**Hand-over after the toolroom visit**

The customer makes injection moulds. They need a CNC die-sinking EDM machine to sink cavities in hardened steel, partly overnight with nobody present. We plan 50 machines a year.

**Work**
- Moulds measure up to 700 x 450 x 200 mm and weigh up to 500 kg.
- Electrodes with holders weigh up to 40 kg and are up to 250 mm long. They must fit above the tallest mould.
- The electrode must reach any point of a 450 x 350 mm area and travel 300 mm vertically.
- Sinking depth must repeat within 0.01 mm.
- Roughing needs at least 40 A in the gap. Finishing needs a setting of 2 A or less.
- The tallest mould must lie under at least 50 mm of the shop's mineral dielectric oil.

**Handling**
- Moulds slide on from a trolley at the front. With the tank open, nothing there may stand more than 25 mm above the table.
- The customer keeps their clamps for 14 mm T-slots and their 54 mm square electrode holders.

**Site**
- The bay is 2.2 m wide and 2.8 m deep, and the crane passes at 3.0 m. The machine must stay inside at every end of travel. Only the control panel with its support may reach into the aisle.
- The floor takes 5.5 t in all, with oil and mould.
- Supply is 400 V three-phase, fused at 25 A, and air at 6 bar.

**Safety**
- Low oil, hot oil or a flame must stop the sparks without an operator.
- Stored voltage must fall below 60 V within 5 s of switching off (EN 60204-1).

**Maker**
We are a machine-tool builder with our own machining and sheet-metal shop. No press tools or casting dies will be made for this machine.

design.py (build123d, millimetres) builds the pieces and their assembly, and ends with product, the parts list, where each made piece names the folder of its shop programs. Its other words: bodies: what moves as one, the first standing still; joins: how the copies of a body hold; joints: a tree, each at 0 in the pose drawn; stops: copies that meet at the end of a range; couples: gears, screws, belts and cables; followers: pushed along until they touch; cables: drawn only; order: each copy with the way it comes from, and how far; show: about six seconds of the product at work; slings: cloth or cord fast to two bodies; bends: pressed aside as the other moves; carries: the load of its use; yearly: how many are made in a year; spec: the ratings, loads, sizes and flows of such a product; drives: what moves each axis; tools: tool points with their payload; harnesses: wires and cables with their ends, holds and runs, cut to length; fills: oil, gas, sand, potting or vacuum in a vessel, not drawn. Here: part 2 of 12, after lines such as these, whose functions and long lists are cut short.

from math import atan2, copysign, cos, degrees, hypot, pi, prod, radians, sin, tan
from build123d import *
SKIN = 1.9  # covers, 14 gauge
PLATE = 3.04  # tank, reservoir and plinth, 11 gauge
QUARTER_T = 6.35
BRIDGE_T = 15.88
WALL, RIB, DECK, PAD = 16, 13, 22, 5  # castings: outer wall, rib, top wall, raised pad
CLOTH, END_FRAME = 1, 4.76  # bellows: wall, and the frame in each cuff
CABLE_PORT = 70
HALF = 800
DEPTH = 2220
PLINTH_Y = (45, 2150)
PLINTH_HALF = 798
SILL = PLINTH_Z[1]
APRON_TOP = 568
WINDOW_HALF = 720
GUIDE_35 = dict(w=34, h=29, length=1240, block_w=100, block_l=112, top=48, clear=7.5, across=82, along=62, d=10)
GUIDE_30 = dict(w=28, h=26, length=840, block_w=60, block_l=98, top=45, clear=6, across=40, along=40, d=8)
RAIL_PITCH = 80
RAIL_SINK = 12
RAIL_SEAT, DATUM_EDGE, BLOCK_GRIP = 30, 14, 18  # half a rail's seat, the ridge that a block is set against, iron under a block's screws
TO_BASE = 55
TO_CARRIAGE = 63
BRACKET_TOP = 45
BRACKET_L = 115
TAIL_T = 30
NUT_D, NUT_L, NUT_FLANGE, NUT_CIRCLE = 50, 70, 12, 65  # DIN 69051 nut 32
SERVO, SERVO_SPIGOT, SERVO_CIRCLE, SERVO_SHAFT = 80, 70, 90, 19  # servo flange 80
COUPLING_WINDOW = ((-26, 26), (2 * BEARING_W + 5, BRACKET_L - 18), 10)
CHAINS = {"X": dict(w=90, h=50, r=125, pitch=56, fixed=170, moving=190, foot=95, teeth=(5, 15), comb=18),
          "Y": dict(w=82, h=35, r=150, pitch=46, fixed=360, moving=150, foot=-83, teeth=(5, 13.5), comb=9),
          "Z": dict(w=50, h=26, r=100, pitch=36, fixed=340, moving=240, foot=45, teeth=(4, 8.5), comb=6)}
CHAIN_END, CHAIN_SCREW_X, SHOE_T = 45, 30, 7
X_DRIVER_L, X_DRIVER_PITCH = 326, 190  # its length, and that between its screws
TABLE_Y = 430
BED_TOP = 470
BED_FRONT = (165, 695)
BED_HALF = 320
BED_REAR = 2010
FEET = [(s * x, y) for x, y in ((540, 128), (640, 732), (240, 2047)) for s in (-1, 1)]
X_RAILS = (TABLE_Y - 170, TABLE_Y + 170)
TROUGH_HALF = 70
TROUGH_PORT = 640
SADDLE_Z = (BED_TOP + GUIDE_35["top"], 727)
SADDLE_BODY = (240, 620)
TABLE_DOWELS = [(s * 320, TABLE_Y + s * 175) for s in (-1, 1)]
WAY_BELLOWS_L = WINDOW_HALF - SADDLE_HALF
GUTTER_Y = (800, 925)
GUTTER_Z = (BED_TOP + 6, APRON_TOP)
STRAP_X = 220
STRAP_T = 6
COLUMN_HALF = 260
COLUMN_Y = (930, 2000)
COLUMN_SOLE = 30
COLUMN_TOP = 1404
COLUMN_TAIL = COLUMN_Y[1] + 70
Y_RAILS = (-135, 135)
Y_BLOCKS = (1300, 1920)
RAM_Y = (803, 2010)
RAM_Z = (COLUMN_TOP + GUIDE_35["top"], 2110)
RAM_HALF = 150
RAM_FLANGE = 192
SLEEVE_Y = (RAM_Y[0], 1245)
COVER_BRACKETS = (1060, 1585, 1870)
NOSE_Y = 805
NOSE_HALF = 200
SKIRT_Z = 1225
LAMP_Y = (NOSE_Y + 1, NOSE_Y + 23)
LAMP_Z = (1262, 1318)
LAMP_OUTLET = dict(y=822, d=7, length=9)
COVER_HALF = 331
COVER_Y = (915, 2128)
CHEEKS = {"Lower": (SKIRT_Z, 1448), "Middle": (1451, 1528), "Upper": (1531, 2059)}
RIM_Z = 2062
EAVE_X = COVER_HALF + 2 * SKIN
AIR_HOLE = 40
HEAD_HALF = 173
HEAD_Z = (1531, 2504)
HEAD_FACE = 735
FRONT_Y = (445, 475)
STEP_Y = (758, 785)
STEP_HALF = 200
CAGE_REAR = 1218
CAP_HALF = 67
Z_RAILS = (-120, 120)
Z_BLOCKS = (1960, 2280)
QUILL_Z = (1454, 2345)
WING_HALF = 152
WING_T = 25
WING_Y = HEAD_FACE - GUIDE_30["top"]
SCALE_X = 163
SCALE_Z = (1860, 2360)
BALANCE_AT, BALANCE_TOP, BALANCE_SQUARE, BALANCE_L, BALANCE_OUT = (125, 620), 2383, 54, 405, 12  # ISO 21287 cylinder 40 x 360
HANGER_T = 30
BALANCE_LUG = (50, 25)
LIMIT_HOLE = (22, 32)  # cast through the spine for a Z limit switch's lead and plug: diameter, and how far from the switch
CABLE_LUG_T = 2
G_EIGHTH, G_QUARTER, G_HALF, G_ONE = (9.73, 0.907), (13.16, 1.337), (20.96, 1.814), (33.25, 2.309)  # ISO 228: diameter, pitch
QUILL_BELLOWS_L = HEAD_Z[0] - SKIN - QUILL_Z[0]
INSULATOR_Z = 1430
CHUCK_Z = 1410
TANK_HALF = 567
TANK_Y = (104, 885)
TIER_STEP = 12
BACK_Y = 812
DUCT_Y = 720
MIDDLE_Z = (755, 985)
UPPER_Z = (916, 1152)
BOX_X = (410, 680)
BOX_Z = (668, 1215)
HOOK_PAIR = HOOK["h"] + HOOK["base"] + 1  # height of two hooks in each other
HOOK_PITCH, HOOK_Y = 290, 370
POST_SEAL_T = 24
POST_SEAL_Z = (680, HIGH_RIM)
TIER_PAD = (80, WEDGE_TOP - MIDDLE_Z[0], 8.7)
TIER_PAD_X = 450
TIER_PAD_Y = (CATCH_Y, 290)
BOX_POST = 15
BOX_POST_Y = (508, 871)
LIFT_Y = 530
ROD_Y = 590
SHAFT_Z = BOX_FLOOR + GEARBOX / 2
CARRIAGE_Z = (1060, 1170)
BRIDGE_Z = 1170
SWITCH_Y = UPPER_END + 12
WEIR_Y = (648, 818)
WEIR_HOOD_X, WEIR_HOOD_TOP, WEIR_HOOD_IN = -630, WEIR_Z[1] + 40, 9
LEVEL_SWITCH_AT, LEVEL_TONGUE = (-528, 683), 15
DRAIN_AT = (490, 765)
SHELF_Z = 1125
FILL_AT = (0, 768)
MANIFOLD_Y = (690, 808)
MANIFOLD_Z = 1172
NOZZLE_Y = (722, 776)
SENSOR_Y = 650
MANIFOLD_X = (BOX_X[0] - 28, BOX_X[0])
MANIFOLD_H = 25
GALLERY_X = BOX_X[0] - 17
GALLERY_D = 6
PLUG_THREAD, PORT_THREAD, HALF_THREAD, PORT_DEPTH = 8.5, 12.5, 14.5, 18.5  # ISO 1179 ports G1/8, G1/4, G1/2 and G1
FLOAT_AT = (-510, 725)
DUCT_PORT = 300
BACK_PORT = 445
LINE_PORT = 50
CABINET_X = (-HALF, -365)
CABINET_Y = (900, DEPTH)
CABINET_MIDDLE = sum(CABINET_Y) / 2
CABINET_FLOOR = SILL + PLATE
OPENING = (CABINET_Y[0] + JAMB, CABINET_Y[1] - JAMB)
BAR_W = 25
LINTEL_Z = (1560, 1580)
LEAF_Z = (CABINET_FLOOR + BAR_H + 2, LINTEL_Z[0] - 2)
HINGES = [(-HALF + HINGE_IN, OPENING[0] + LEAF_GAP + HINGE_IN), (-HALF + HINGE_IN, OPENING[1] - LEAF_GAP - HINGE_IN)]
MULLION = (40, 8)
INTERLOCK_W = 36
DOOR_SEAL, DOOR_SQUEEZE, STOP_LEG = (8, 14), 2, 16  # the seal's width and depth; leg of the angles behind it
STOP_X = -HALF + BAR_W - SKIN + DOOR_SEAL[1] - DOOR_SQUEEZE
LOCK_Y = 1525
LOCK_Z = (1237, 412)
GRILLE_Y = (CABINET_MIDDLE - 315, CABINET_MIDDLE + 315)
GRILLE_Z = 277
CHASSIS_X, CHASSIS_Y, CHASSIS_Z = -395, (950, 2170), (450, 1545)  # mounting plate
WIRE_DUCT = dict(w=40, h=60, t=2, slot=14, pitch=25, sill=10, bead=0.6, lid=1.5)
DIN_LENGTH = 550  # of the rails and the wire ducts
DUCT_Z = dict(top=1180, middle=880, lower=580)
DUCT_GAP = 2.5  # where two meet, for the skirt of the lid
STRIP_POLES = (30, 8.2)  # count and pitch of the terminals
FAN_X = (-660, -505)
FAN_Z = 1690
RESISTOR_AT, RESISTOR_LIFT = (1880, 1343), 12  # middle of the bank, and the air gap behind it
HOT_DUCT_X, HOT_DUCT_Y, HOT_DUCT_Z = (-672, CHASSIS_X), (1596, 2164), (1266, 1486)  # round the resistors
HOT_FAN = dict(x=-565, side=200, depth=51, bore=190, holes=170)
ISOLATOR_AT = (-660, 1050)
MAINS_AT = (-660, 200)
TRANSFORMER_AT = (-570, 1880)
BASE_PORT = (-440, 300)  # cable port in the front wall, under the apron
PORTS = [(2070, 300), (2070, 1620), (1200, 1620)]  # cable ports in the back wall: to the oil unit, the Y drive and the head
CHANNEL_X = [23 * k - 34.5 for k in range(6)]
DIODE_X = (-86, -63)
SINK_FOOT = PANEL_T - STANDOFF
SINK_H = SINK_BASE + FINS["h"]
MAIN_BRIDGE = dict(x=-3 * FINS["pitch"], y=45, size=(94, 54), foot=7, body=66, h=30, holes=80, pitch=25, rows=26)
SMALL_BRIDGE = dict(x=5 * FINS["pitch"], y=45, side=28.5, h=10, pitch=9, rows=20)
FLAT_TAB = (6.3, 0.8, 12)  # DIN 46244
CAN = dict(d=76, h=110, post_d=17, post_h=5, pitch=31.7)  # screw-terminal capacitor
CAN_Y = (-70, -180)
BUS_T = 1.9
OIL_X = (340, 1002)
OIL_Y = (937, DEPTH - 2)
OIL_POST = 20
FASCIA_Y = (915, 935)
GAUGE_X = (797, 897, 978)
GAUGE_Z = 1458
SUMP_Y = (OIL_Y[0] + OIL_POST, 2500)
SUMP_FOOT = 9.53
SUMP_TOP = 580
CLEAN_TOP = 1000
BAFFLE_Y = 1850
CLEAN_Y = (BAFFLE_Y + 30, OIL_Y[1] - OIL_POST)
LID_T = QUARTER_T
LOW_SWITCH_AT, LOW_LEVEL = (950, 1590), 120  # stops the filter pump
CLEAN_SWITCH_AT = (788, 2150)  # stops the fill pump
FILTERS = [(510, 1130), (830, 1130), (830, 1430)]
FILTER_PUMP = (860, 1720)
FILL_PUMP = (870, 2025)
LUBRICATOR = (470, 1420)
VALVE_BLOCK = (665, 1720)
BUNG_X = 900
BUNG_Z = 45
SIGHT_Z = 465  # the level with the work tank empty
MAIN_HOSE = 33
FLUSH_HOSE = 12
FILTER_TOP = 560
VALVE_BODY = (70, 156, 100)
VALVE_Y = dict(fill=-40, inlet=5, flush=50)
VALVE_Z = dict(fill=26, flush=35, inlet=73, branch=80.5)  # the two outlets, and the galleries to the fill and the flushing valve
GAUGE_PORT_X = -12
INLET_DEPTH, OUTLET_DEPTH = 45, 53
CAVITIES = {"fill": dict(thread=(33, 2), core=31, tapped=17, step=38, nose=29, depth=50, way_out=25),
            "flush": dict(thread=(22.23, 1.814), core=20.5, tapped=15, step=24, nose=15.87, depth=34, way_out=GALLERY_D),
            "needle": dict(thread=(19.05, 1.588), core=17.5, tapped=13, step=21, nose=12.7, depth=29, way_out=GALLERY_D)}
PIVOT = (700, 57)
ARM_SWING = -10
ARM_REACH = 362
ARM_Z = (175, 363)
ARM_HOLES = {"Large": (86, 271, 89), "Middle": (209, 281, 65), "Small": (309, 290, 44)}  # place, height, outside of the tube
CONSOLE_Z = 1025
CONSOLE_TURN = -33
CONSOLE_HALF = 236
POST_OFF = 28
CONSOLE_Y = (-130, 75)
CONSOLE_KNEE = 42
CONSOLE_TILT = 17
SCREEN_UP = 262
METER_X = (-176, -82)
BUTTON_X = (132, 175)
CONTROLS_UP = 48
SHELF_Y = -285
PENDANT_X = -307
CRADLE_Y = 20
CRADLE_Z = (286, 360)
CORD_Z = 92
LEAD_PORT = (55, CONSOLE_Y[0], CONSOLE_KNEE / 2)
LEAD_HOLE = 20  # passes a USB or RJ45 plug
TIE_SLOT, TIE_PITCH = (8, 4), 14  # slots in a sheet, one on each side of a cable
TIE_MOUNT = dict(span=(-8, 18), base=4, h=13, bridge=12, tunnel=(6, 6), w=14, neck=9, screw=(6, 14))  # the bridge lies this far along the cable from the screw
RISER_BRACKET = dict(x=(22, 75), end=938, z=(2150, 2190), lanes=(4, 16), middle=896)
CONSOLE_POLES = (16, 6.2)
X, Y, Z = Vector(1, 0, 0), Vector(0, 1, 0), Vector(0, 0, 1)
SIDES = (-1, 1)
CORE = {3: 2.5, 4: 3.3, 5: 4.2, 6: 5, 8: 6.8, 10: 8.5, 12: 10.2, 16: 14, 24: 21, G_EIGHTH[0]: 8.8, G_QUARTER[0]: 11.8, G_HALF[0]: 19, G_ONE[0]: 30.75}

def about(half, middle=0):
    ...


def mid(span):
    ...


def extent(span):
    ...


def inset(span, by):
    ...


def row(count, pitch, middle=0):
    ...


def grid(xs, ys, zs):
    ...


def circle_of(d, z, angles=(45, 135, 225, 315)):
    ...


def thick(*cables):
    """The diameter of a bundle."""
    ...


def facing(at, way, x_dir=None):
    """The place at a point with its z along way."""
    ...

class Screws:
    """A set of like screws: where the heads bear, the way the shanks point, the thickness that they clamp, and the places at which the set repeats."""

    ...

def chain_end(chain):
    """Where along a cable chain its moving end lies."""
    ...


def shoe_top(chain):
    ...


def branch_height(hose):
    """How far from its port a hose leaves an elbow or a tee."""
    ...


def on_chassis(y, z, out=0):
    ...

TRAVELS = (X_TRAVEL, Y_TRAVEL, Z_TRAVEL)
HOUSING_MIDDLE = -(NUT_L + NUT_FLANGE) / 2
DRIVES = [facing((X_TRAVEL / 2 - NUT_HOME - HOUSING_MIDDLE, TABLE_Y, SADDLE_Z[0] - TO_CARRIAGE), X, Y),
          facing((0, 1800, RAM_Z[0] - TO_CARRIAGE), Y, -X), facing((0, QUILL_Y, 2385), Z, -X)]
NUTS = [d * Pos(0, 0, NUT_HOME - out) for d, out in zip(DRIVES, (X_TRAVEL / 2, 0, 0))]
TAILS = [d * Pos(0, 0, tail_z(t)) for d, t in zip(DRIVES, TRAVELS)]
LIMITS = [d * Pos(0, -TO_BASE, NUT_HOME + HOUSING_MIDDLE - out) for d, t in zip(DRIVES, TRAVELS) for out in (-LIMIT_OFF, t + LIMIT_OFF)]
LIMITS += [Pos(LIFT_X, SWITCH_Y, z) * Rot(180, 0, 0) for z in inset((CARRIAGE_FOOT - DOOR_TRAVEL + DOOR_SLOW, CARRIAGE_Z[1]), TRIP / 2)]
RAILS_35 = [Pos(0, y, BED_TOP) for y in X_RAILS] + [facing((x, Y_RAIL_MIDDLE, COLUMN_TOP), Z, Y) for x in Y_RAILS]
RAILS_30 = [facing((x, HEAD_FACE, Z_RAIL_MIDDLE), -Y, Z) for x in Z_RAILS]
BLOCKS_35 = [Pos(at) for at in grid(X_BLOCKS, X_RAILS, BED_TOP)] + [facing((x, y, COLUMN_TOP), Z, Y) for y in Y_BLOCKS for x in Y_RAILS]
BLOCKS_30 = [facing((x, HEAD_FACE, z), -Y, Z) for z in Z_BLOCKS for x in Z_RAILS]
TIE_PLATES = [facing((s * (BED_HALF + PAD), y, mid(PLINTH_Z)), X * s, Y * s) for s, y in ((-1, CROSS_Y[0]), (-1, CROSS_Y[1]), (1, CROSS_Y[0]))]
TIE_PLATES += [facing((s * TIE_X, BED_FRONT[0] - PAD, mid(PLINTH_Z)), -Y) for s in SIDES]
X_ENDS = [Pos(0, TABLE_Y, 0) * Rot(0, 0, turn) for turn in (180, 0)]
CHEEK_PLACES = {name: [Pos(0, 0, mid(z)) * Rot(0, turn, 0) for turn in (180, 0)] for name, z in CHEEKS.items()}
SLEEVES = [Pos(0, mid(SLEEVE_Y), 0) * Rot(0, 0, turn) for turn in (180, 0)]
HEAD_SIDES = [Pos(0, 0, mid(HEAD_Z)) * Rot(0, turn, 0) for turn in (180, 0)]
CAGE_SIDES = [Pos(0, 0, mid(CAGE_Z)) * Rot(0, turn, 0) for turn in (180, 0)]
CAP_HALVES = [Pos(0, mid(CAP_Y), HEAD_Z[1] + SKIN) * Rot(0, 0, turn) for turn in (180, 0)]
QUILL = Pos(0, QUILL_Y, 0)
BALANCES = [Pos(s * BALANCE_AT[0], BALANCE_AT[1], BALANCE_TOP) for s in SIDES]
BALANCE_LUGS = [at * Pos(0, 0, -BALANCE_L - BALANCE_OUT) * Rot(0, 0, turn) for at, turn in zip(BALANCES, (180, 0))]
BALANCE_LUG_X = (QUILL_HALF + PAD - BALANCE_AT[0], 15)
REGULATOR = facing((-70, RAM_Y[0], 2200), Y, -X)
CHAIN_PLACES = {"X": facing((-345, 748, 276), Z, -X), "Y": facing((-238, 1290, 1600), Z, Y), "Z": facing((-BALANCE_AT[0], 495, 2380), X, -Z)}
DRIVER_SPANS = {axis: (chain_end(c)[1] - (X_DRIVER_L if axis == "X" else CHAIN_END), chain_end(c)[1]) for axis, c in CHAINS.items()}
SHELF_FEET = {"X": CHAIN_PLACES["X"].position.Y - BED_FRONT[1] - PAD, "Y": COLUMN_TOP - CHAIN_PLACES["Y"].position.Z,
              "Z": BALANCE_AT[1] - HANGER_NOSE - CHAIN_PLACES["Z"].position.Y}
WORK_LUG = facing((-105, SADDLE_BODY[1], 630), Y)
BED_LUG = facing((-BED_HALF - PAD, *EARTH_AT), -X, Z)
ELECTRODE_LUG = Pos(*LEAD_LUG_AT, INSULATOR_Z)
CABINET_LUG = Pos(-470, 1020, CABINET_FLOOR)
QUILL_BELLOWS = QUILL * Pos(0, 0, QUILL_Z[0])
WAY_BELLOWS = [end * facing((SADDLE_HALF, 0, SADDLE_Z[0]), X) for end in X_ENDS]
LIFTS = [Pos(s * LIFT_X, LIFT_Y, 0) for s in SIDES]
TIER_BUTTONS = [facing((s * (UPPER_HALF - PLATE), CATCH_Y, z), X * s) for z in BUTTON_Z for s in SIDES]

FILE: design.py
TIER_PADS = [facing(at, way) for z in [MIDDLE_Z[0] + TIER_PAD[1] / 2] for out in [TIER_STEP - PLATE] for s in SIDES
             for at, way in [((s * TIER_PAD_X, TANK_Y[0] - out, z), Y), *[((s * (TANK_HALF + out), y, z), X * -s) for y in TIER_PAD_Y]]]
# At the foot of each tier five hooks point up, and five on the wall inside it point down
HOOK_SITES = [*[(Vector(x, TANK_Y[0]), -Y) for x in row(3, HOOK_PITCH)], *[(Vector(s * TANK_HALF, HOOK_Y), X * s) for s in SIDES]]
HOOKS = [facing(at + way * (step + out) + Z * (foot + up), Z * s, Z.cross(way)) for step, foot in ((0, MIDDLE_Z[0]), (TIER_STEP, UPPER_Z[0]))
         for s, out, up in ((-1, 0, HOOK_PAIR), (1, TIER_STEP - PLATE, 0)) for at, way in HOOK_SITES]
LEVEL_SWITCH = Pos(*LEVEL_SWITCH_AT, WEIR_HOOD_TOP)
POST_SEALS = [Pos(0, 0, mid(POST_SEAL_Z)) * Rot(0, turn, 0) * Pos(TANK_HALF + POST_SEAL_T / 2, 0, -mid(POST_SEAL_Z)) for turn in (180, 0)]
WEIR_GUIDES = [Pos(-TANK_HALF, y, 927) * Rot(turn, 0, 0) for y, turn in zip(WEIR_Y, (0, 180))]
DRAIN = Pos(*DRAIN_AT, 0)
FLOAT = Pos(*FLOAT_AT, BOX_Z[1])
RISER_Z = (CHAIN_PLACES["X"].position.Z + 2 * CHAINS["X"]["r"] + branch_height(MAIN_HOSE), SADDLE_Z[1])
FILL_PORT = facing((*FILL_AT, RISER_Z[0]), -Z, -X)
RISER_ENDS = [facing(Z * z, Z * s) for z, s in zip(RISER_Z, SIDES)]
FLUSH_INLET = facing((MANIFOLD_X[1], mid(MANIFOLD_Y), MANIFOLD_Z), X)
FLUSH_OUTLETS = [facing((mid(MANIFOLD_X), y, MANIFOLD_Z - MANIFOLD_H / 2), -Z) for y in NOZZLE_Y]
GALLERY = facing((GALLERY_X, MANIFOLD_Y[1], MANIFOLD_Z), Y)
DOOR_EARTHS = [facing((-HALF + 14, y - s * 60, LEAF_Z[1]), -Z, Y * -s) for (x, y), s in zip(HINGES, SIDES)]
LINTEL_EARTHS = [facing((STOP_X, y - s * 120, LINTEL_Z[0] + 8), X, -Z) for (x, y), s in zip(HINGES, SIDES)]
WALL_FITTINGS = [facing((s * BOX_X[0], SENSOR_Y, MANIFOLD_Z), X * -s) for s in SIDES]
HINGE_SCREWS = [facing((*at, z), way) for at in HINGES for z, way in ((LEAF_Z[0] - 2, Z), (LINTEL_Z[0], -Z))]
LOCKS = [facing((-HALF, LOCK_Y, z), -X) for z in LOCK_Z]
GRILLES = [facing((-HALF, y, GRILLE_Z), -X, -Y) for y in GRILLE_Y]
FANS = [facing((x, DEPTH - SKIN, FAN_Z), -Y) for x in FAN_X]
HOT_FAN_PLACE = facing((HOT_FAN["x"], DEPTH - SKIN, mid(HOT_DUCT_Z)), -Y)
ISOLATOR, MAINS = (facing((x, DEPTH, z), Y) for x, z in (ISOLATOR_AT, MAINS_AT))
PORT_GROMMETS = [facing((-COVER_HALF, *at), -X) for at in PORTS[1:]]
TRANSFORMER = Pos(*TRANSFORMER_AT, CABINET_FLOOR)
MULLION_Y = about(MULLION[0] / 2, CABINET_MIDDLE)
INTERLOCK_Y = (MULLION_Y[0] - 1 - INTERLOCK_W, MULLION_Y[0] - 1)
INTERLOCK = facing((-HALF + BAR_W, mid(INTERLOCK_Y), LINTEL_Z[0]), X)
STOP_Y = inset(OPENING, DOOR_SEAL[0])
STOP_Z = (CABINET_FLOOR, LINTEL_Z[1] + 2 * SKIN)
JAMB_STOPS = [Pos(0, CABINET_MIDDLE, mid(STOP_Z)) * Rot(turn, 0, 0) for turn in (180, 0)]
SERVO_DRIVES = [on_chassis(y, 1370) for y in row(3, 90, 1120)]
CONTROLLER = on_chassis(1400, 1370)
PULSE_BOARD = on_chassis(1750, 890, -SINK_FOOT)
RECTIFIER = on_chassis(2020, 900)
DIODE_BRIDGES = [Pos(unit["x"], unit["y"], SINK_H) for unit in (MAIN_BRIDGE, SMALL_BRIDGE)]
AC_POSTS = grid(row(3, MAIN_BRIDGE["pitch"]), MAIN_BRIDGE["rows"] / 2, MAIN_BRIDGE["h"])
DC_POSTS = grid(about(MAIN_BRIDGE["pitch"]), -MAIN_BRIDGE["rows"] / 2, MAIN_BRIDGE["h"])
AC_TABS = grid(row(3, SMALL_BRIDGE["pitch"]), SMALL_BRIDGE["rows"] / 2, SMALL_BRIDGE["h"] + FLAT_TAB[2])
DC_TABS = grid(about(SMALL_BRIDGE["pitch"]), -SMALL_BRIDGE["rows"] / 2, SMALL_BRIDGE["h"] + FLAT_TAB[2])
CANS = [*[Pos(MAIN_BRIDGE["x"], y) for y in CAN_Y], Pos(SMALL_BRIDGE["x"], CAN_Y[0])]
CAN_POSTS = grid(row(2, CAN["pitch"]), 0, CAN["h"])
BLEEDERS = [RECTIFIER * CANS[k] * Pos(0, 0, CAN["h"] + under) for k, under in ((0, BUS_T), (1, BUS_T), (2, 0))]
POWER_CASES = [PULSE_BOARD * Pos(x, 0) for x in (*CHANNEL_X, *DIODE_X)]
RESISTORS = [on_chassis(y, RESISTOR_AT[1]) for y in row(7, 80, RESISTOR_AT[0])]
DIN_Y, REAR_DUCT_Y = about((WIRE_DUCT["w"] + DIN_LENGTH) / 2 + DUCT_GAP, CABINET_MIDDLE)
DIN_RAILS = [on_chassis(DIN_Y, z) for z in (1040, 720)]
DUCTS = {"top": on_chassis(DIN_Y, DUCT_Z["top"]), "middle": on_chassis(DIN_Y, DUCT_Z["middle"]), "rear": on_chassis(REAR_DUCT_Y, DUCT_Z["top"]),
         "lower": on_chassis(REAR_DUCT_Y, DUCT_Z["lower"]),
         "upright": on_chassis(CABINET_MIDDLE, DUCT_Z["lower"] + (WIRE_DUCT["w"] + DIN_LENGTH) / 2 + DUCT_GAP) * Rot(0, 0, 90)}
DUCT_SLOTS = row(DIN_LENGTH // WIRE_DUCT["pitch"] - 1, WIRE_DUCT["pitch"])
LANES = {**DUCTS, "open": on_chassis(DIN_Y, DUCT_Z["lower"])}  # under the gap contactors the heavy wires are tied together in the open
BREAKERS = [DIN_RAILS[0] * Pos(x, 0) for x in row(3, 55, -171)]
PROTECTORS = [DIN_RAILS[0] * Pos(x, 0) for x in row(2, 46, -42)]
CONTACTORS = [DIN_RAILS[0] * Pos(x, 0) for x in row(3, 46, 74)]
SAFETY_RELAY = DIN_RAILS[0] * Pos(160, 0)
POWER_SUPPLY = DIN_RAILS[0] * Pos(224, 0)
GAP_FUSE = DIN_RAILS[1] * Pos(-232, 0)
GAP_CONTACTORS = [DIN_RAILS[1] * Pos(x, 0) for x in row(3, 58, -126)]
FINISH_RELAY, FINISH_CAPACITOR = (DIN_RAILS[1] * Pos(x, 0) for x in row(2, 20, -18))
TERMINAL_STRIP = DIN_RAILS[1] * Pos(128, 0)
DOOR_DRIVER = DIN_RAILS[1] * Pos(263, 0)
LOW_LID = SUMP_TOP + LID_T
HIGH_LID = CLEAN_TOP + LID_T
LOW_SWITCH = Pos(*LOW_SWITCH_AT, LOW_LID)
CLEAN_SWITCH = Pos(*CLEAN_SWITCH_AT, CLEAN_TOP)
PUMPS = [Pos(*FILTER_PUMP, LOW_LID), Pos(*FILL_PUMP, HIGH_LID)]
VALVES = Pos(*VALVE_BLOCK, LOW_LID)
PUMP_REACH = (520, 370)
PUMP_INLETS = [facing(Z * -reach, -Z) for reach in PUMP_REACH]
PUMP_PORT = facing((0, -95, 40), -Y, Z)
PUMP_TAPPING = Pos(0, -82, 66)
FILTER_PORTS = [Pos(s * 45, -s * 45, FILTER_TOP) for s in SIDES]
FILTER_FITTINGS = [[Pos(*at, LOW_LID) * port for port in FILTER_PORTS] for at in FILTERS]
VALVE_INLET = facing((VALVE_BODY[0] / 2, VALVE_Y["inlet"], VALVE_Z["inlet"]), X, Z)
VALVE_FILL = facing((0, -VALVE_BODY[1] / 2, VALVE_Z["fill"]), -Y)
VALVE_FLUSH = facing((-VALVE_BODY[0] / 2, VALVE_Y["flush"], VALVE_Z["flush"]), -X, -Y)
FLUSH_VALVE_X = VALVE_BODY[0] / 4
VALVE_SEATS = {"fill": Pos(0, VALVE_Y["fill"], VALVE_BODY[2]), "flush": Pos(FLUSH_VALVE_X, VALVE_Y["flush"], VALVE_BODY[2]),
               "needle": facing((VALVE_BODY[0] / 2, VALVE_Y["flush"], VALVE_Z["flush"]), X)}
VALVE_PLUGS = [facing((0, -VALVE_BODY[1] / 2, VALVE_Z["inlet"]), -Y), facing((FLUSH_VALVE_X, VALVE_BODY[1] / 2, VALVE_Z["branch"]), Y)]
VALVE_COILS = {"fill": VALVES * VALVE_SEATS["fill"], "flush": VALVES * VALVE_SEATS["flush"] * Rot(0, 0, 180)}
GAUGE_PORTS = [Pos(0, VALVE_Y["inlet"], VALVE_BODY[2]), Pos(GAUGE_PORT_X, VALVE_Y["flush"], VALVE_BODY[2])]
VALVE_PORTS = [(G_ONE, [VALVE_INLET, VALVE_FILL], PORT_DEPTH), (G_HALF, VALVE_PLUGS[:1], HALF_THREAD), (G_QUARTER, [VALVE_FLUSH], PORT_THREAD),
               (G_EIGHTH, [VALVE_PLUGS[1], *GAUGE_PORTS], PLUG_THREAD)]
# The drillings of the valve block, as (mouth, diameter, depth)
VALVE_WAYS = [(VALVE_INLET, CORE[G_ONE[0]], INLET_DEPTH), (VALVE_FILL, CORE[G_ONE[0]], OUTLET_DEPTH),
              (VALVE_PLUGS[0], CORE[G_HALF[0]], VALVE_BODY[1] / 2 + VALVE_Y["inlet"]),
              (VALVE_PLUGS[1], GALLERY_D, VALVE_BODY[1] / 2 - VALVE_Y["inlet"] - GALLERY_D),
              *[(VALVE_SEATS[kind], CAVITIES[kind]["way_out"], VALVE_BODY[2] - VALVE_Z[kind]) for kind in ("fill", "flush")],
              (VALVE_SEATS["needle"], GALLERY_D, VALVE_BODY[0] - PORT_THREAD),
              *[(at, GALLERY_D, VALVE_BODY[2] - VALVE_Z[kind]) for at, kind in zip(GAUGE_PORTS, ("inlet", "flush"))]]
BUNGS = [facing((BUNG_X, SUMP_Y[0], BUNG_Z), -Y), facing((BUNG_X, CLEAN_Y[1], SUMP_TOP + BUNG_Z - SUMP_FOOT), Y)]
SIGHT_GLASS = facing((BUNG_X, SUMP_Y[0], SIGHT_Z), -Y)
OIL_POSTS = inset(OIL_X, OIL_POST / 2), inset(OIL_Y, OIL_POST / 2)
GAUGES = [facing((x, FASCIA_Y[0], GAUGE_Z), -Y) for x in GAUGE_X]
AIR_UNIT = facing((0, COVER_Y[1] + SKIN, 900), Y, -X)
AIR_PORT = facing((-130, COVER_Y[1], 900), Y)
ARM = Pos(*PIVOT, 0) * Rot(0, 0, ARM_SWING)
ARM_SLEEVES = {name: ARM * facing((x, 0, z), Y) for name, (x, z, d) in ARM_HOLES.items()}
POST = ARM * Pos(ARM_REACH, 0, 0)
SWIVEL = Pos(POST.position + Z * CONSOLE_Z) * Rot(0, 0, CONSOLE_TURN)
CONSOLE = SWIVEL * Pos(POST_OFF, 0, 0)
FACE = Pos(0, CONSOLE_Y[0], CONSOLE_KNEE) * Rot(90 - CONSOLE_TILT, 0, 0)
SCREEN = FACE * Pos(0, SCREEN_UP)
METERS = [FACE * Pos(x, CONTROLS_UP) for x in METER_X]
METER_STUDS = grid(about(38), -10, 0)
BUTTONS = [FACE * Pos(x, CONTROLS_UP) for x in (0, *BUTTON_X)]
PENDANT = Pos(PENDANT_X, CRADLE_Y - SKIN, CRADLE_Z[0] + SKIN) * Rot(90, 0, 0)
JUNCTIONS = [facing((205, SADDLE_BODY[1], 605), Y), facing((0, RAM_Y[0], 2300), Y), Pos(LUBRICATOR[0], 1568, LOW_LID)]
CONSOLE_TERMINALS = CONSOLE * Pos(110, 42, SKIN)
OILERS = [facing((0, y, SADDLE_Z[0]), -Z) for y in X_RAILS] + [facing((x, mid(Y_BLOCKS), RAM_Z[0]), -Z, Y)
                                                               for x in Y_RAILS] + [facing((x, WING_Y, mid(Z_BLOCKS)), Y, Z) for x in Z_RAILS]

# Sockets of the bought units: the plug, and the mouth with z the way it comes out and x along its pins
ROUND_SOCKETS = {"M8": (8, 8, 6), "M12": (12, 12, 9), "M17": (17, 14, 14), "M23": (23, 19, 19), "fitting": (11, 13, 6)}  # diameter, length, bore
FLAT_SOCKETS = {"pluggable": (1, 8, 1), "D-sub": (5, 8.5, 1.4), "RJ45": (12, 8, 0), "USB-A": (12.5, 5, 0)}  # width without pins, height, width by pin
SOCKET_PROUD, TAB_PITCH, TAB_L = 3, 8, 7
SERVOS = {"Servo motor": (140, 75, 1), "Brake servo motor": (178, 138, -1)}  # length, place of the sockets' housing, and the way they face
LAMP_AT = Vector(NOSE_HALF, LAMP_OUTLET["y"], mid(LAMP_Z))
TUBE_CLIP = facing((0, -BALANCE_SQUARE / 2 - 15, -150), -Y, -Z)
SOCKETS = {
    **{unit: {name: (kind, facing((x, SERVO / 2 + 11, BRACKET_L + z + s * 20), Z * s))
              for name, kind, x in (("motor", f"M12 power {pins}", 16), ("encoder", "M12 8", -16))}
       for (unit, (_, z, s)), pins in zip(SERVOS.items(), (4, 6))},
    "Servo drive": {**{name: (kind, facing((-10, s * 91, z), Y * s))
                       for name, kind, s, z in (("supply", "pluggable 5.08 4", -1, 24), ("logic", "pluggable 3.81 2", -1, 52),
                                                ("limits", "pluggable 3.81 6", 1, 40), ("encoder", "D-sub 9", 1, 75), ("motor", "pluggable 5.08 6", 1, 120))},
                    "bus in": ("RJ45", facing((-10, -50, 173), Z)), "bus out": ("RJ45", facing((-10, -20, 173), Z))},
    "Controller": {**{name: (kind, facing((x, -101, 50), -Y))
                      for name, kind, x in (("gap", "pluggable 3.81 5", -88), ("supply", "pluggable 5.08 3", -62), ("pumps", "pluggable 3.81 3", -37),
                                            ("outputs", "pluggable 3.81 11", 13), ("inputs", "pluggable 3.81 8", 63))},
                   "generator": ("pluggable 3.81 12", facing((-123, -55, 70), -X)), "scale": ("D-sub 15", facing((80, 101, 60), Y)),
                   "link": ("RJ45", facing((0, 101, 25), Y)), "bus out": ("RJ45", facing((80, -70, 88), Z))},
    "Junction box": {"trunk": ("M23 12", facing((-73, -22, 16), -X)),
                     **{f"port {n}": ("M12 4", Pos(x, y, 26)) for n, (y, x, _) in enumerate(grid(about(17), row(3, 30, 10), 0), 1)}},
    "Limit switch": {"lead": ("lead", facing((20, 5.5, 0), X))},
    "Scale reader": {"lead": ("lead", facing((SCALE_X - 1, WING_Y - 18, Z_BLOCKS[1] + 15), -Y))},
    "Work lamp": {"lead": ("lead", facing(LAMP_AT + (-6.5, LAMP_OUTLET["d"] / 2, 0), Y))},
    "Door interlock": {"lead": ("lead", Pos(0, -20, 12))},
    "Float switch": {"lead": ("lead", facing((10, 0, 0), -Z))},
    "Level switch": {"plug": ("M8 3", Pos(0, 0, 25))},
    "Low level switch": {"plug": ("M12 4", Pos(0, 0, 50))},
    "Flame sensor": {"plug": ("M12 4", facing(Z * -40, -Z))},
    "Lift motor": {"plug": ("M17 6", facing((150, -32, -73), -Z))},
    "Filter pump": {"plug": ("M12 power 4", Pos(88, 15, 220))},
    "Fill pump": {"plug": ("M12 power 4", facing((88, -50, 170), -Y))},
    "Chiller": {"plug": ("M17 4", facing((75, -167, 90), -Y))},
    "Extinguisher": {"plug": ("M12 4", facing((0, -28, 480), -Y))},
    "Lubricator": {"plug": ("M12 4", facing((-20, 75, 200), Y))},
    "Air unit": {"plug": ("M12 4", facing((45, 32, 40), Y)),
                 **{name: ("fitting", facing(at, X)) for name, at in zip(("drain shut", "drain open", "chuck", "balance"), grid(78, about(12), (28, 46)))}},
    "Balance regulator": {name: ("fitting", facing((s * 36, y, 28), X * s)) for name, s, y in (("in", -1, -12), ("left", 1, 12), ("right", -1, 12))},
    "Balance cylinder": {"in": ("fitting", Pos(0, TUBE_CLIP.position.Y, 32 - BALANCE_L))},
    "Drain cylinder": {name: ("fitting", facing((0, -34, SHELF_Z + z), -Y)) for name, z in (("drain open", 12), ("drain shut", 62))},
    "Fan": {"tabs": ("spade 2.8", facing((38, -60 - TAB_L, 28), -Y))},
    "Resistor fan": {"tabs": ("spade 4.8", facing((70, -HOT_FAN["side"] / 2 - TAB_L, 28), -Y))},
    "Screen": {name: (kind, facing((x, -122, -45), -Z))
               for name, kind, x in (("serial", "pluggable 3.81 2", 60), ("supply", "pluggable 5.08 3", 90), ("link", "RJ45", 130),
                                     ("keyboard", "USB-A", 165), ("mouse", "USB-A", 190))},
    "Keyboard": {"lead": ("lead", facing((127, 62, LEAD_PORT[2]), Y))},
    "Mouse": {"lead": ("lead", facing((0, 52, 8), Y))},
    "Pendant": {"lead": ("lead", facing((0, -72, 17), -Y))},
}

# Units on the rails: width, height and depth; the mouth of a terminal; and by their height over the plate, the terminals above and below
STRIP_LEVELS = dict(a=54, b=42, c=30, d=18)
DIN_UNITS = {
    "Breaker": ((54, 84, 76), 8, {24: ("1 3 5", "2 4 6")}),
    "Motor protector": ((45, 90, 86), 7, {24: ("1 3 5", "2 4 6")}),
    "Contactor": ((45, 78, 92), 6, {24: ("1 3 5", "2 4 6"), 56: ("A1 21", "A2 22")}),
    "Safety relay": ((22.5, 100, 120), 4, {44: ("A1 13 23", "A2 14 24"), 60: ("", "S12 S22 S34")}),
    "Power supply": ((92, 124, 125), 6, {24: ("L1 L2 L3 PE", "0V 0Vb"), 44: ("", "1 2 3 4 5 6 7 8")}),
    "Gap fuse": ((36, 120, 76), 7.5, {33: ("1", "2")}),
    "Gap contactor": ((55, 112, 110), 7.5, {24: ("1 3", "2 4"), 40: ("1b 3b", "2b 4b"), 64: ("A1 A2 21 22", "")}),
    "Finishing relay": ((18, 80, 70), 5, {26: ("11 14", ""), 46: ("A1 A2", "")}),
    "Finishing capacitor": ((18, 80, 60), 5, {26: ("1 2", "")}),
    "Terminal strip": ((prod(STRIP_POLES), 100, 76), 5.5,
                       {z: [" ".join(f"{n + 1}{side}" for n in range(STRIP_POLES[0])) for side in (level, level.upper())]
                        for level, z in STRIP_LEVELS.items()}),
    "Door driver": ((22.5, 100, 110), 4, {36: ("24V 0V", "M1 M2"), 50: ("UP DOWN", "5V GND A B")}),
}
CONSOLE_TERMINAL_H = 25
TERMINALS = {
    **{unit: {pin: facing((x, s * h / 2, z), Y * s) for z, sides in rows.items() for s, side in zip((1, -1), sides) for pins in [side.split()] if pins
              for pin, x in zip(pins, row(len(pins), w / len(pins)))} for unit, ((w, h, _), _, rows) in DIN_UNITS.items()},
    "Main switch": {pin: facing((x, s * 36, -32), Y * s) for s, side in zip(SIDES, ("2 4 6 PEb", "1 3 5 PE")) for pin, x in zip(side.split(), row(4, 14))},
    "Transformer": {**{pin: Pos(0, y, 335) for pin, y in zip(("U", "V", "W", "PE"), row(4, 14, -42))},
                    **{str(n): Pos(-32, y, 350) for n, y in enumerate(row(9, 28), 1)},
                    **{f"{n}{way}": Pos(-32, y + s * 8, 350) for n, y in enumerate(row(9, 28)[:3], 1) for way, s in zip("bc", SIDES)}},
    **dict.fromkeys(("Resistor", "Ignition resistor"),
                    {pin: facing((x, -100, RESISTOR_LIFT + 38), -Y) for pin, x in zip(("1", "2", "T1", "T2"), row(4, 11))}),
    "Console terminals": {f"{n}{level}": Pos(x, y, CONSOLE_TERMINAL_H) for n, x in enumerate(row(*CONSOLE_POLES), 1) for level, y in zip("abc", row(3, -13))},
    "Stop button": {pin: facing(at, -Z) for pin, at in zip(("11", "12", "21", "22"), grid(about(4.5), about(4.5), -45))},
    "Push button": {pin: facing(at, -Z) for pin, at in zip(("13", "14"), grid(about(4.5), 0, -45))},
    "Meter": {pin: facing(at, -Z) for pin, at in zip(("P", "N"), grid(about(8), -8, -SKIN - 32))},
}

# What the cables are tied to; x runs along the cable and z towards it
TROUGH_MOUNTS = [[d * facing((TROUGH_HALF - 16, -TO_BASE - PAD, z), Y, Z)
                  for z in (*row(3, travel / 2 - 40, -travel / 2 - 80), BRACKET_L + 35)]
                 for d, travel in zip(DRIVES[:2], TRAVELS)]
DRIVER_MOUNTS = facing((DRIVER_SPANS["X"][0] + TIE_MOUNT["span"][1], 16, shoe_top(CHAINS["X"])), -Z, -X)
HANGER_MOUNTS = facing((0, 72, HANGER_T), Z, -Y)
BED_CEILING = BED_TOP - PAD - DECK
MOUNTS = {  # the piece that they are screwed to, how many stand side by side and at what pitch, and their places
    "x trough": ("Bed", (1, 0), TROUGH_MOUNTS[0]),
    "bed ceiling": ("Bed", (2, 30), [facing((x, 838, BED_CEILING), -Z) for x in (-170, 70)]),
    "bed front": ("Bed", (1, 0), [facing((x, BED_FRONT[0], 175), -Y) for x in (290, 440)]),
    "bed left": ("Bed", (1, 0), [facing((-BED_HALF, y, 410), -X, -Y) for y in row(4, -320, 1450)]),
    "bed rear": ("Bed", (2, 30), [facing((x, BED_REAR, 428), Y) for x in (-160, 60)]),
    "x driver": ("X chain driver", (3, 15), [CHAIN_PLACES["X"] * DRIVER_MOUNTS]),
    "saddle": ("Saddle", (3, 22), [facing((80, SADDLE_BODY[1], 685), Y)]),
    "saddle left": ("Saddle", (1, 0), [facing((x, SADDLE_BODY[1], 707), Y, -X) for x in (-60, -210)]),
    "saddle right": ("Saddle", (1, 0), [facing((290, SADDLE_BODY[1], 662), Y)]),
    "y trough": ("Column", (1, 0), TROUGH_MOUNTS[1]),
    "column tail": ("Column", (1, 0), [facing((-150, COLUMN_TAIL, 1390), Y, -X)]),
    "column rear": ("Column", (2, 40), [facing((x, COLUMN_Y[1], 660), Y, Z) for x in about(195)]),
    "column left": ("Column", (1, 0), [*[facing((-COLUMN_HALF, y, 1130), -X, -Y) for y in row(3, -315, 1620)], facing((-COLUMN_HALF, 1170, 1350), -X, Z)]),
    "column right": ("Column", (2, 30), [facing((COLUMN_HALF, 1950, 908), X, -Y)]),
    "oil trunk": ("Column", (1, 0), [facing((COLUMN_HALF, 1690, 630), X, -Y)]),
    "lamp": ("Column", (1, 0), [facing((COLUMN_HALF, y, SKIRT_Z + 8), X, -Y) for y in row(3, -350, 1350)]),
    "ram": ("Ram", (4, 15), [facing((WALL - RAM_HALF, 1090, 1950), X, -Y)]),
    "hangers": ("Balance hanger", (4, 15), [at * HANGER_MOUNTS for at in BALANCES]),
    "settling lid": ("Settling lid", (1, 0), [facing((982, 1740, LOW_LID), Z, -Y)]),
    "clean lid": ("Clean lid", (1, 0), [facing((732, 1980, HIGH_LID), Z, Y)]),
}
MOUNT_PLACES = {name: [at * Pos(0, y) for y in row(*lanes) for at in places] for name, (_, lanes, places) in MOUNTS.items()}
ALL_MOUNTS = sum(MOUNT_PLACES.values(), [])
CABINET_BACK = CABINET_X[1] - 2 * SKIN
TIE_RAILS = {  # the piece that each is welded to, and its place, with y away from that piece
    "mains": ("Cabinet rear", facing((MAINS_AT[0], DEPTH - SKIN, 630), X, Z)),
    "fans": ("Cabinet rear", facing((-425, DEPTH - SKIN, 1400), X, Z)),
    **{f"back {n}": ("Cabinet back", facing((CABINET_BACK, y, 1710), Z, Y)) for n, y in ((1, 1360), (2, 1840))},
    "earths": ("Cabinet back", facing((CABINET_BACK, 1150, 276), Z, Y)),
    "front": ("Cabinet front", facing((-470, CABINET_Y[0] + SKIN, 1400), X, -Z)),
    "lintel": ("Cabinet top panel", facing((SKIN - HALF, 1240, 1640), Z, -Y)),
    "oil": ("Reservoir baffle", facing((640, BAFFLE_Y, 900), -Z, X)),
    "console": ("Console side left", CONSOLE * facing((0, 30, 102), -Z, X)),
    "weir": ("Box wall left", facing((-BOX_X[0] - PLATE, 695, 975), Y, -Z)),
}
CHASSIS_TIES = {  # places, lanes and their pitch
    "front": ([on_chassis(CHASSIS_Y[0] + 21, z) * Rot(0, 0, -90) for z in row(5, -220, 960)], 2, TIE_PITCH),
    "top": ([on_chassis(y, 1492) for y in (1265, 1075)], 1, TIE_PITCH),
    "bottom": ([on_chassis(y, 524) * Rot(0, 0, 180) for y in row(4, 210, 1645)], 2, 22),
    "strip": ([on_chassis(y, 540) * Rot(0, 0, -90) for y in (1020, 1080, 1125)], 1, TIE_PITCH),
    "electrode": ([on_chassis(CABINET_MIDDLE, z) * Rot(0, 0, 90) for z in (1330, 1490)], 1, TIE_PITCH),
    "rectifier": ([on_chassis(CHASSIS_Y[1] - 25, z) * Rot(0, 0, 90) for z in (640, 930)], 1, 20),
    "board": ([on_chassis(1610, z) * Rot(0, 0, -90) for z in (1040, 900)], 1, TIE_PITCH),
}
SWITCH_PLATE_TIES = [*[facing((615, SWITCH_Y + PLATE, z), Y, Z) for z in row(3, 165, 935)], facing((585, SWITCH_Y + PLATE, 1168), Y, -X)]
RISER_TIE = facing((RISER_BRACKET["x"][0], RISER_BRACKET["middle"], mid(RISER_BRACKET["z"])), -X, Z)
LIMIT_WAYS = [(at * Pos(LIMIT_HOLE[1], 0, 0)).position for at in LIMITS[4:6]]


def mounts_on(name, place):
    return [place * Pos(0, y) for y in row(*MOUNTS[name][1])]


# Bundles by their diameters, and the seals that grip them: places, hole, wall, and the seats (x, y, diameter)
BUNDLES = dict(drive=thick("motor", "encoder", "sensor", "sensor"), z_drive=thick("brake motor", "encoder"), head=thick("head", "scale"),
               tank=thick("tank", "door motor"), gap=thick("gap"), console=thick("console", "link", "meters"), air=thick("air", "air"),
               oil_power=thick("pump", "pump", "chiller"), oil_signals=thick("oil", "sensor", "lamp"),
               left=thick(*["sensor"] * 2), right=thick(*["sensor"] * 3), valves=thick("sensor"), cord=thick("pendant"), tube=thick("air"),
               earth=4.8, earths=9.6, fans=7.5, rectifier=18, hose=FLUSH_HOSE)


def seats(**places):
    return {name: (*at, BUNDLES[name]) for name, at in places.items()}


TROUGH_MOUTH = (TROUGH_PORT, TABLE_Y, DRIVES[0].position.Z - TO_BASE - PAD)
ARM_ENTRY = (47.5, 0, ARM_Z[0])
BACK_PORTS = [facing((CABINET_BACK + SKIN, *at), -X, -Y) for at in PORTS]
LINE_SEALS = [[facing((s * DUCT_PORT, DUCT_Y + PLATE, SHAFT_Z), -Y) * Rot(0, 0, turn), facing((s * BACK_PORT, BACK_Y + PLATE, MANIFOLD_Z), -Y)]
              for s, turn in zip(SIDES, (0, -90))]
SEALS = {
    "Entry seal": ([facing((BASE_PORT[0], CABINET_Y[0], BASE_PORT[1]), Y, -X)], CABLE_PORT, SKIN,
                   seats(drive=(-11, 17), console=(11, 17), tank=(-14, -10), gap=(6, -10), earth=(10, -24))),
    "Air line grommet": ([AIR_PORT], AIR_HOLE, SKIN, {"head": (2, -8, BUNDLES["air"]), "drain": (2, 8, BUNDLES["air"]), **seats(valves=(-11, 0))}),
    "Line seal left": (LINE_SEALS[0], LINE_PORT, PLATE, seats(hose=(-8, 8), left=(9, -6))),
    "Line seal right": (LINE_SEALS[1], LINE_PORT, PLATE, seats(hose=(-12, 0), air=(9, -8), right=(6, 11))),
    "Arm grommet": ([ARM * facing(Vector(ARM_ENTRY) + Z * PLATE, -Z)], LEAD_HOLE, PLATE, seats(console=(0, 0))),
    "Lead grommet": ([CONSOLE * facing(LEAD_PORT, Y), CONSOLE * facing((-CONSOLE_HALF, 0, CORD_Z), X)], LEAD_HOLE, SKIN, seats(cord=(0, 0))),
}
KEYBOARD, MOUSE = (CONSOLE * Pos(x, SHELF_Y + 78, 0) for x in (-75, 178))

# Screws of the frame and the axes
LEVELLERS = Screws("Hexagon", 24, 100, [(*at, 118) for at in FEET], -Z, 118 - SILL)
TIE_SCREWS = Screws("Hexagon", 10, 25, grid(about(42), 15, QUARTER_T), -Z, QUARTER_T, TIE_PLATES)
COLUMN_SCREWS = Screws("Cap", 16, 55, grid(about(290), row(5, 240, mid(COLUMN_Y)), BED_TOP + COLUMN_SOLE), -Z, COLUMN_SOLE)
RAIL_35_SCREWS, RAIL_30_SCREWS = (Screws("Cap", 8, 30, grid(row(g["length"] // RAIL_PITCH + 1, RAIL_PITCH), 0, g["h"] - RAIL_SINK), -Z,
                                         g["h"] - RAIL_SINK, places)
                                  for g, places in ((GUIDE_35, RAILS_35), (GUIDE_30, RAILS_30)))
BLOCK_35_SCREWS, BLOCK_30_SCREWS = (Screws("Cap", g["d"], length, grid(row(2, g["along"]), row(2, g["across"]), g["top"] + grip), -Z, grip, places)
                                    for g, length, grip, places in ((GUIDE_35, 30, BLOCK_GRIP, BLOCKS_35), (GUIDE_30, 35, WING_T, BLOCKS_30)))
BRACKET_SCREWS = Screws("Cap", 8, 90, grid(about(40), 76 - TO_BASE, (32, 82)), -Y, 76, DRIVES)
CAP_SCREWS = Screws("Cap", 6, 16, circle_of(62, -7), Z, 7, DRIVES)
COUPLING_SCREWS = Screws("Cap", 4, 16, grid(15, 8, (60, 90)), -Y, 8.75, DRIVES)
MOTOR_SCREWS = Screws("Cap", 6, 20, circle_of(SERVO_CIRCLE, BRACKET_L + 10), -Z, 10, DRIVES)
TAIL_SCREWS = Screws("Cap", 8, 90, grid(about(38), 76 - TO_BASE, -TAIL_T / 2), -Y, 76, TAILS)
NUT_SCREWS = Screws("Cap", 8, 25, circle_of(NUT_CIRCLE, 0, (-45, 0, 45, 135, 180, 225)), -Z, NUT_FLANGE, NUTS)
HOUSING_SCREWS = Screws("Cap", 10, 40, grid(about(32), TO_CARRIAGE + 22, about(16, HOUSING_MIDDLE)), -Y, 22, NUTS)
LIMIT_SCREWS = Screws("Cap", 4, 12, grid(about(12), 5, 0), -Y, 5, LIMITS)
TABLE_SCREWS = Screws("Cap", 12, 80, grid((-320, -110, 110, 320), about(150, TABLE_Y), SADDLE_Z[1] + 60), -Z, 60)
TABLE_RINGS = [(h.X, h.Y, SADDLE_Z[1]) for h in TABLE_SCREWS.heads] + [(*at, SADDLE_Z[1]) for at in TABLE_DOWELS]
HEAD_SCREWS = Screws("Cap", 12, 60, grid(about(78), RAM_Y[0] - 40, row(4, 160, 1820)), Y, 40)
INSULATOR_SCREWS = Screws("Cap", 8, 25, grid(about(64), about(64), QUILL_Z[0] - 12), Z, 12, [QUILL])
CHUCK_PLATE_SCREWS = Screws("Cap", 6, 30, grid(about(41), about(41), CHUCK_Z), Z, INSULATOR_Z - CHUCK_Z, [QUILL])
CHUCK_SCREWS = Screws("Cap", 6, 40, circle_of(64, CHUCK_Z - 30, (0, 90, 180, 270)), Z, 30, [QUILL])
SCALE_SCREWS = Screws("Cap", 5, 20, grid(SCALE_X, HEAD_FACE - 10, inset(SCALE_Z, 10)), Y, 10)
READER_SCREWS = Screws("Cap", 4, 20, grid(WING_HALF + 12, WING_Y - 10, about(30, Z_BLOCKS[1])), -X, 12)
STRAP_SCREWS = Screws("Cap", 8, 25, grid(0, GUTTER_Y[0] - 20, GUTTER_Z[0]), -Z, STRAP_T, [Pos(s * STRAP_X, 0, 0) for s in SIDES])
BELLOWS_PLATE_SCREWS = Screws("Button", 6, 12, grid(WINDOW_HALF + SKIN, (-200, -110, 110, 200), BED_TOP - 25), -X, SKIN, X_ENDS)
WAY_BELLOWS_SCREWS = [Screws("Cap", 4, 12, grid(about(165), 22, END_FRAME), -Z, END_FRAME, WAY_BELLOWS),
                      Screws("Button", 4, 6, grid(row(3, 110), 29, WAY_BELLOWS_L + SKIN), -Z, SKIN, WAY_BELLOWS)]
QUILL_BELLOWS_SCREWS = [Screws("Button", 4, 6, grid(about(100), about(60), z), way, SKIN, [QUILL_BELLOWS])
                        for z, way in ((-SKIN, Z), (QUILL_BELLOWS_L + SKIN, -Z))]
JUNCTION_SCREWS = Screws("Button", 4, 8, grid(about(66), 0, 3), -Z, 3, [*JUNCTIONS, CONSOLE_TERMINALS])
MOUNT_SCREWS = {host: Screws("Captive", *TIE_MOUNT["screw"], [Z * TIE_MOUNT["base"]], -Z, TIE_MOUNT["base"],
                             [at for name, places in MOUNT_PLACES.items() if MOUNTS[name][0] == host for at in places]) for host, _, _ in MOUNTS.values()}
RISER_SCREWS = Screws("Button", 5, 12, grid(58, RAM_Y[0] + PLATE, inset(RISER_BRACKET["z"], 10)), -Y, PLATE)
OILER_SCREWS = Screws("Cap", 4, 20, grid(about(20), 0, 11), -Z, 11, OILERS)
WORK_LEAD_SCREW = Screws("Button", 8, 16, [(0, 0, 0)], -Z, 0, [WORK_LUG])
EARTH_SCREWS = [Screws("Button", d, length, [(0, 0, 0)], -Z, 0, [at]) for d, length, at in ((8, 16, BED_LUG), (5, 10, CABINET_LUG))]
ELECTRODE_SCREW = Screws("Cap", 6, 12, [ELECTRODE_LUG.position + Z * CABLE_LUG_T], -Z, CABLE_LUG_T, [QUILL])
COUPLING_LID_SCREWS = Screws("Button", 4, 8, grid(0, BRACKET_TOP + SKIN, inset(COUPLING_WINDOW[1], -7)), -Y, SKIN, DRIVES)
HANGER_SCREWS = Screws("Cap", 8, 40, grid(about(12), HEAD_FACE + 25 - BALANCE_AT[1], HANGER_T / 2), -Y, 25, BALANCES)
BALANCE_SCREWS = Screws("Cap", 6, 30, grid(row(2, 38), row(2, 38), 18), -Z, 18, BALANCES)
BALANCE_LUG_SCREWS = Screws("Cap", 8, 40, grid(BALANCE_LUG_X[0] + 26, about(15), -BALANCE_LUG[1] / 2), -X, 26, BALANCE_LUGS)
BALANCE_ROD_SCREWS = Screws("Cap", 8, 35, [Z * -BALANCE_LUG[1]], Z, BALANCE_LUG[1], BALANCE_LUGS)
REGULATOR_SCREWS = Screws("Cap", 4, 12, grid(0, about(36), 4), -Z, 4, [REGULATOR])
CHAIN_SCREWS = {axis: Screws("Button", 5, 10, grid(CHAIN_SCREW_X, about(c["w"] / 2 - 14), -c["h"] / 2 - PLATE), Z, PLATE, [CHAIN_PLACES[axis]])
                for axis, c in CHAINS.items()}
SHOE_SCREWS = {axis: Screws("Button", 5, 10, grid(chain_end(c)[0] + CHAIN_SCREW_X, about(c["w"] / 2 - 14), shoe_top(c) + PLATE), -Z, PLATE,
                            [CHAIN_PLACES[axis]])
               for axis, c in CHAINS.items()}
DRIVER_SCREWS = {axis: Screws("Button", 5, 12, grid(row(2, pitch, mid(DRIVER_SPANS[axis])), c["foot"] - s * PLATE, shoe_top(c) - 27), Y * s, PLATE,
                              [CHAIN_PLACES[axis]])
                 for (axis, c), s, pitch in zip(CHAINS.items(), (1, -1, 1), (X_DRIVER_PITCH, 24, 24))}
CHAIN_SHELF_SCREWS = {"X": Screws("Button", 5, 12, grid((50, 140, 230), SHELF_FEET["X"] - PLATE, -60), Y, PLATE, [CHAIN_PLACES["X"]]),
                      "Y": Screws("Button", 5, 12, grid((70, 200, 330), 0, SHELF_FEET["Y"] + PLATE), -Z, PLATE, [CHAIN_PLACES["Y"]]),
                      "Z": Screws("Button", 5, 12, grid(about(7, -18), SHELF_FEET["Z"] - PLATE, 0), Y, PLATE, [CHAIN_PLACES["Z"]])}

# Screws of the covers
APRON_FRONT_SCREWS = Screws("Button", 6, 12, grid((-700, -150, 150, 600), PLINTH_Y[0] + 22, SILL + SKIN), -Z, SKIN)
APRON_SIDE_SCREWS = [Screws("Button", 6, 12, grid(s * (PLINTH_HALF - 24), (260, 840), SILL + SKIN), -Z, SKIN) for s in SIDES]
DECK_SCREWS = Screws("Button", 4, 8, grid(about(745), (240, 860), APRON_TOP + SKIN) + grid(about(450), 175, APRON_TOP + SKIN), -Z, SKIN)
NOSE_SCREWS = Screws("Button", 5, 10, grid(-152, NOSE_Y - SKIN, (1276, 1307)) + grid(188, NOSE_Y - SKIN, (1242, 1374)), Y, SKIN)
LAMP_SCREWS = Screws("Button", 4, 6, grid(NOSE_HALF + 3, mid(LAMP_Y), inset(LAMP_Z, 10)), -X, 3)
GUARD_SCREWS = Screws("Button", 5, 10, grid(about(60), NOSE_Y + 22, COLUMN_TOP + SKIN), -Z, SKIN)
COVER_SCREWS = [Screws("Button", 6, 12, grid(s * (COVER_HALF + SKIN), COVER_BRACKETS, (1260, 1360)), X * -s, SKIN) for s in SIDES]
CHEEK_SCREWS = {name: Screws("Button", 4, 8, grid(COVER_HALF + SKIN, COVER_Y[0] + 18, about(extent(z) / 2 - 20)), -X, SKIN, CHEEK_PLACES[name])
                for name, z in CHEEKS.items()}
ROOF_SCREWS = [Screws("Button", 4, 8, grid(s * EAVE_X, row(3, 550, mid(COVER_Y)), RIM_Z + 12), X * -s, SKIN) for s in SIDES]
REAR_SCREWS = Screws("Button", 4, 8, grid(about(COVER_HALF - 16), COVER_Y[1] + SKIN, (1260, 1650, 2040)), -Y, SKIN)
REAR_FOOT_SCREWS = Screws("Button", 5, 10, grid(about(200), COVER_Y[1] + 12, SILL + SKIN), -Z, SKIN)
SLEEVE_SCREWS = Screws("Button", 5, 10, grid(RAM_FLANGE + SKIN, about(extent(SLEEVE_Y) / 2 - 15), (1580, 2060)), -X, SKIN, SLEEVES)
HEAD_SIDE_SCREWS = Screws("Button", 4, 10, grid(HEAD_HALF + SKIN, STEP_Y[0] - 10, row(3, 440)), -X, SKIN, HEAD_SIDES)
HEAD_TOP_SCREWS = Screws("Button", 5, 10, grid(about(150), (755, 790), HEAD_Z[1] + SKIN), -Z, SKIN)
HEAD_FLOOR_SCREWS = Screws("Button", 5, 10, grid(about(150), (755, 790), HEAD_Z[0] - SKIN), Z, SKIN)
FRONT_SCREWS = [Screws("Button", 4, 8, grid(about(120), FRONT_Y[1] - 11, z + s * 2 * SKIN), Z * -s, SKIN) for s, z in zip(SIDES, HEAD_Z)]
MOTOR_CAP_SCREWS = Screws("Button", 4, 8, grid(CAP_HALF + 14, about(50), SKIN), -Z, SKIN, CAP_HALVES)
CAGE_SCREWS = Screws("Button", 5, 10, grid(HEAD_HALF - 10, RAM_Y[0] + SKIN, row(3, 150)), -Y, SKIN, CAGE_SIDES)
CAGE_BACK_SCREWS = Screws("Button", 4, 8, grid(STEP_HALF - 16, CAGE_REAR, about(150)), -Y, SKIN, CAGE_SIDES)

# Screws of the tank
BOX_POST_X = BOX_X[1] - BOX_POST / 2
BOX_POSTS = [Pos(s * BOX_POST_X, y, 0) * Rot(0, 0, 90 - 90 * s) for s in SIDES for y in BOX_POST_Y]
BOX_COVER_SCREWS = Screws("Button", 4, 10, grid(BOX_POST / 2 + SKIN, 0, (735, 970, 1192)), -X, SKIN, BOX_POSTS)
BOX_POST_SCREWS = Screws("Button", 4, 10, grid(-1, 0, BOX_Z[1]), -Z, PLATE, BOX_POSTS)
BOX_FOOT_SCREWS = Screws("Button", 4, 10, [Z * BOX_Z[0]], Z, PLATE, BOX_POSTS[::2])  # the front posts come out for the carriages' screws
BOX_HOOD_SCREWS = [Screws("Button", 4, 10, grid(s * 500, 850, BOX_Z[1]), -Z, PLATE) for s in SIDES]
TIER_SCREWS = Screws("Button", 5, 10, [(0, 0, PLATE)], -Z, PLATE, TIER_BUTTONS)
GEARBOX_SCREWS = Screws("Button", 5, 10, grid(about(18), about(18), BOX_Z[0]), Z, PLATE, LIFTS)
ROD_FOOT_SCREWS = Screws("Button", 8, 16, [(0, ROD_Y - LIFT_Y, BOX_Z[0])], Z, PLATE, LIFTS)
ROD_TOP_SCREWS = Screws("Cap", 8, 30, [(0, ROD_Y - LIFT_Y, BRIDGE_Z + BRIDGE_T)], -Z, BRIDGE_T, LIFTS)
LIFT_NUT_SCREWS = Screws("Cap", 5, 20, circle_of(38, CARRIAGE_Z[0] - 10), Z, 10, LIFTS)
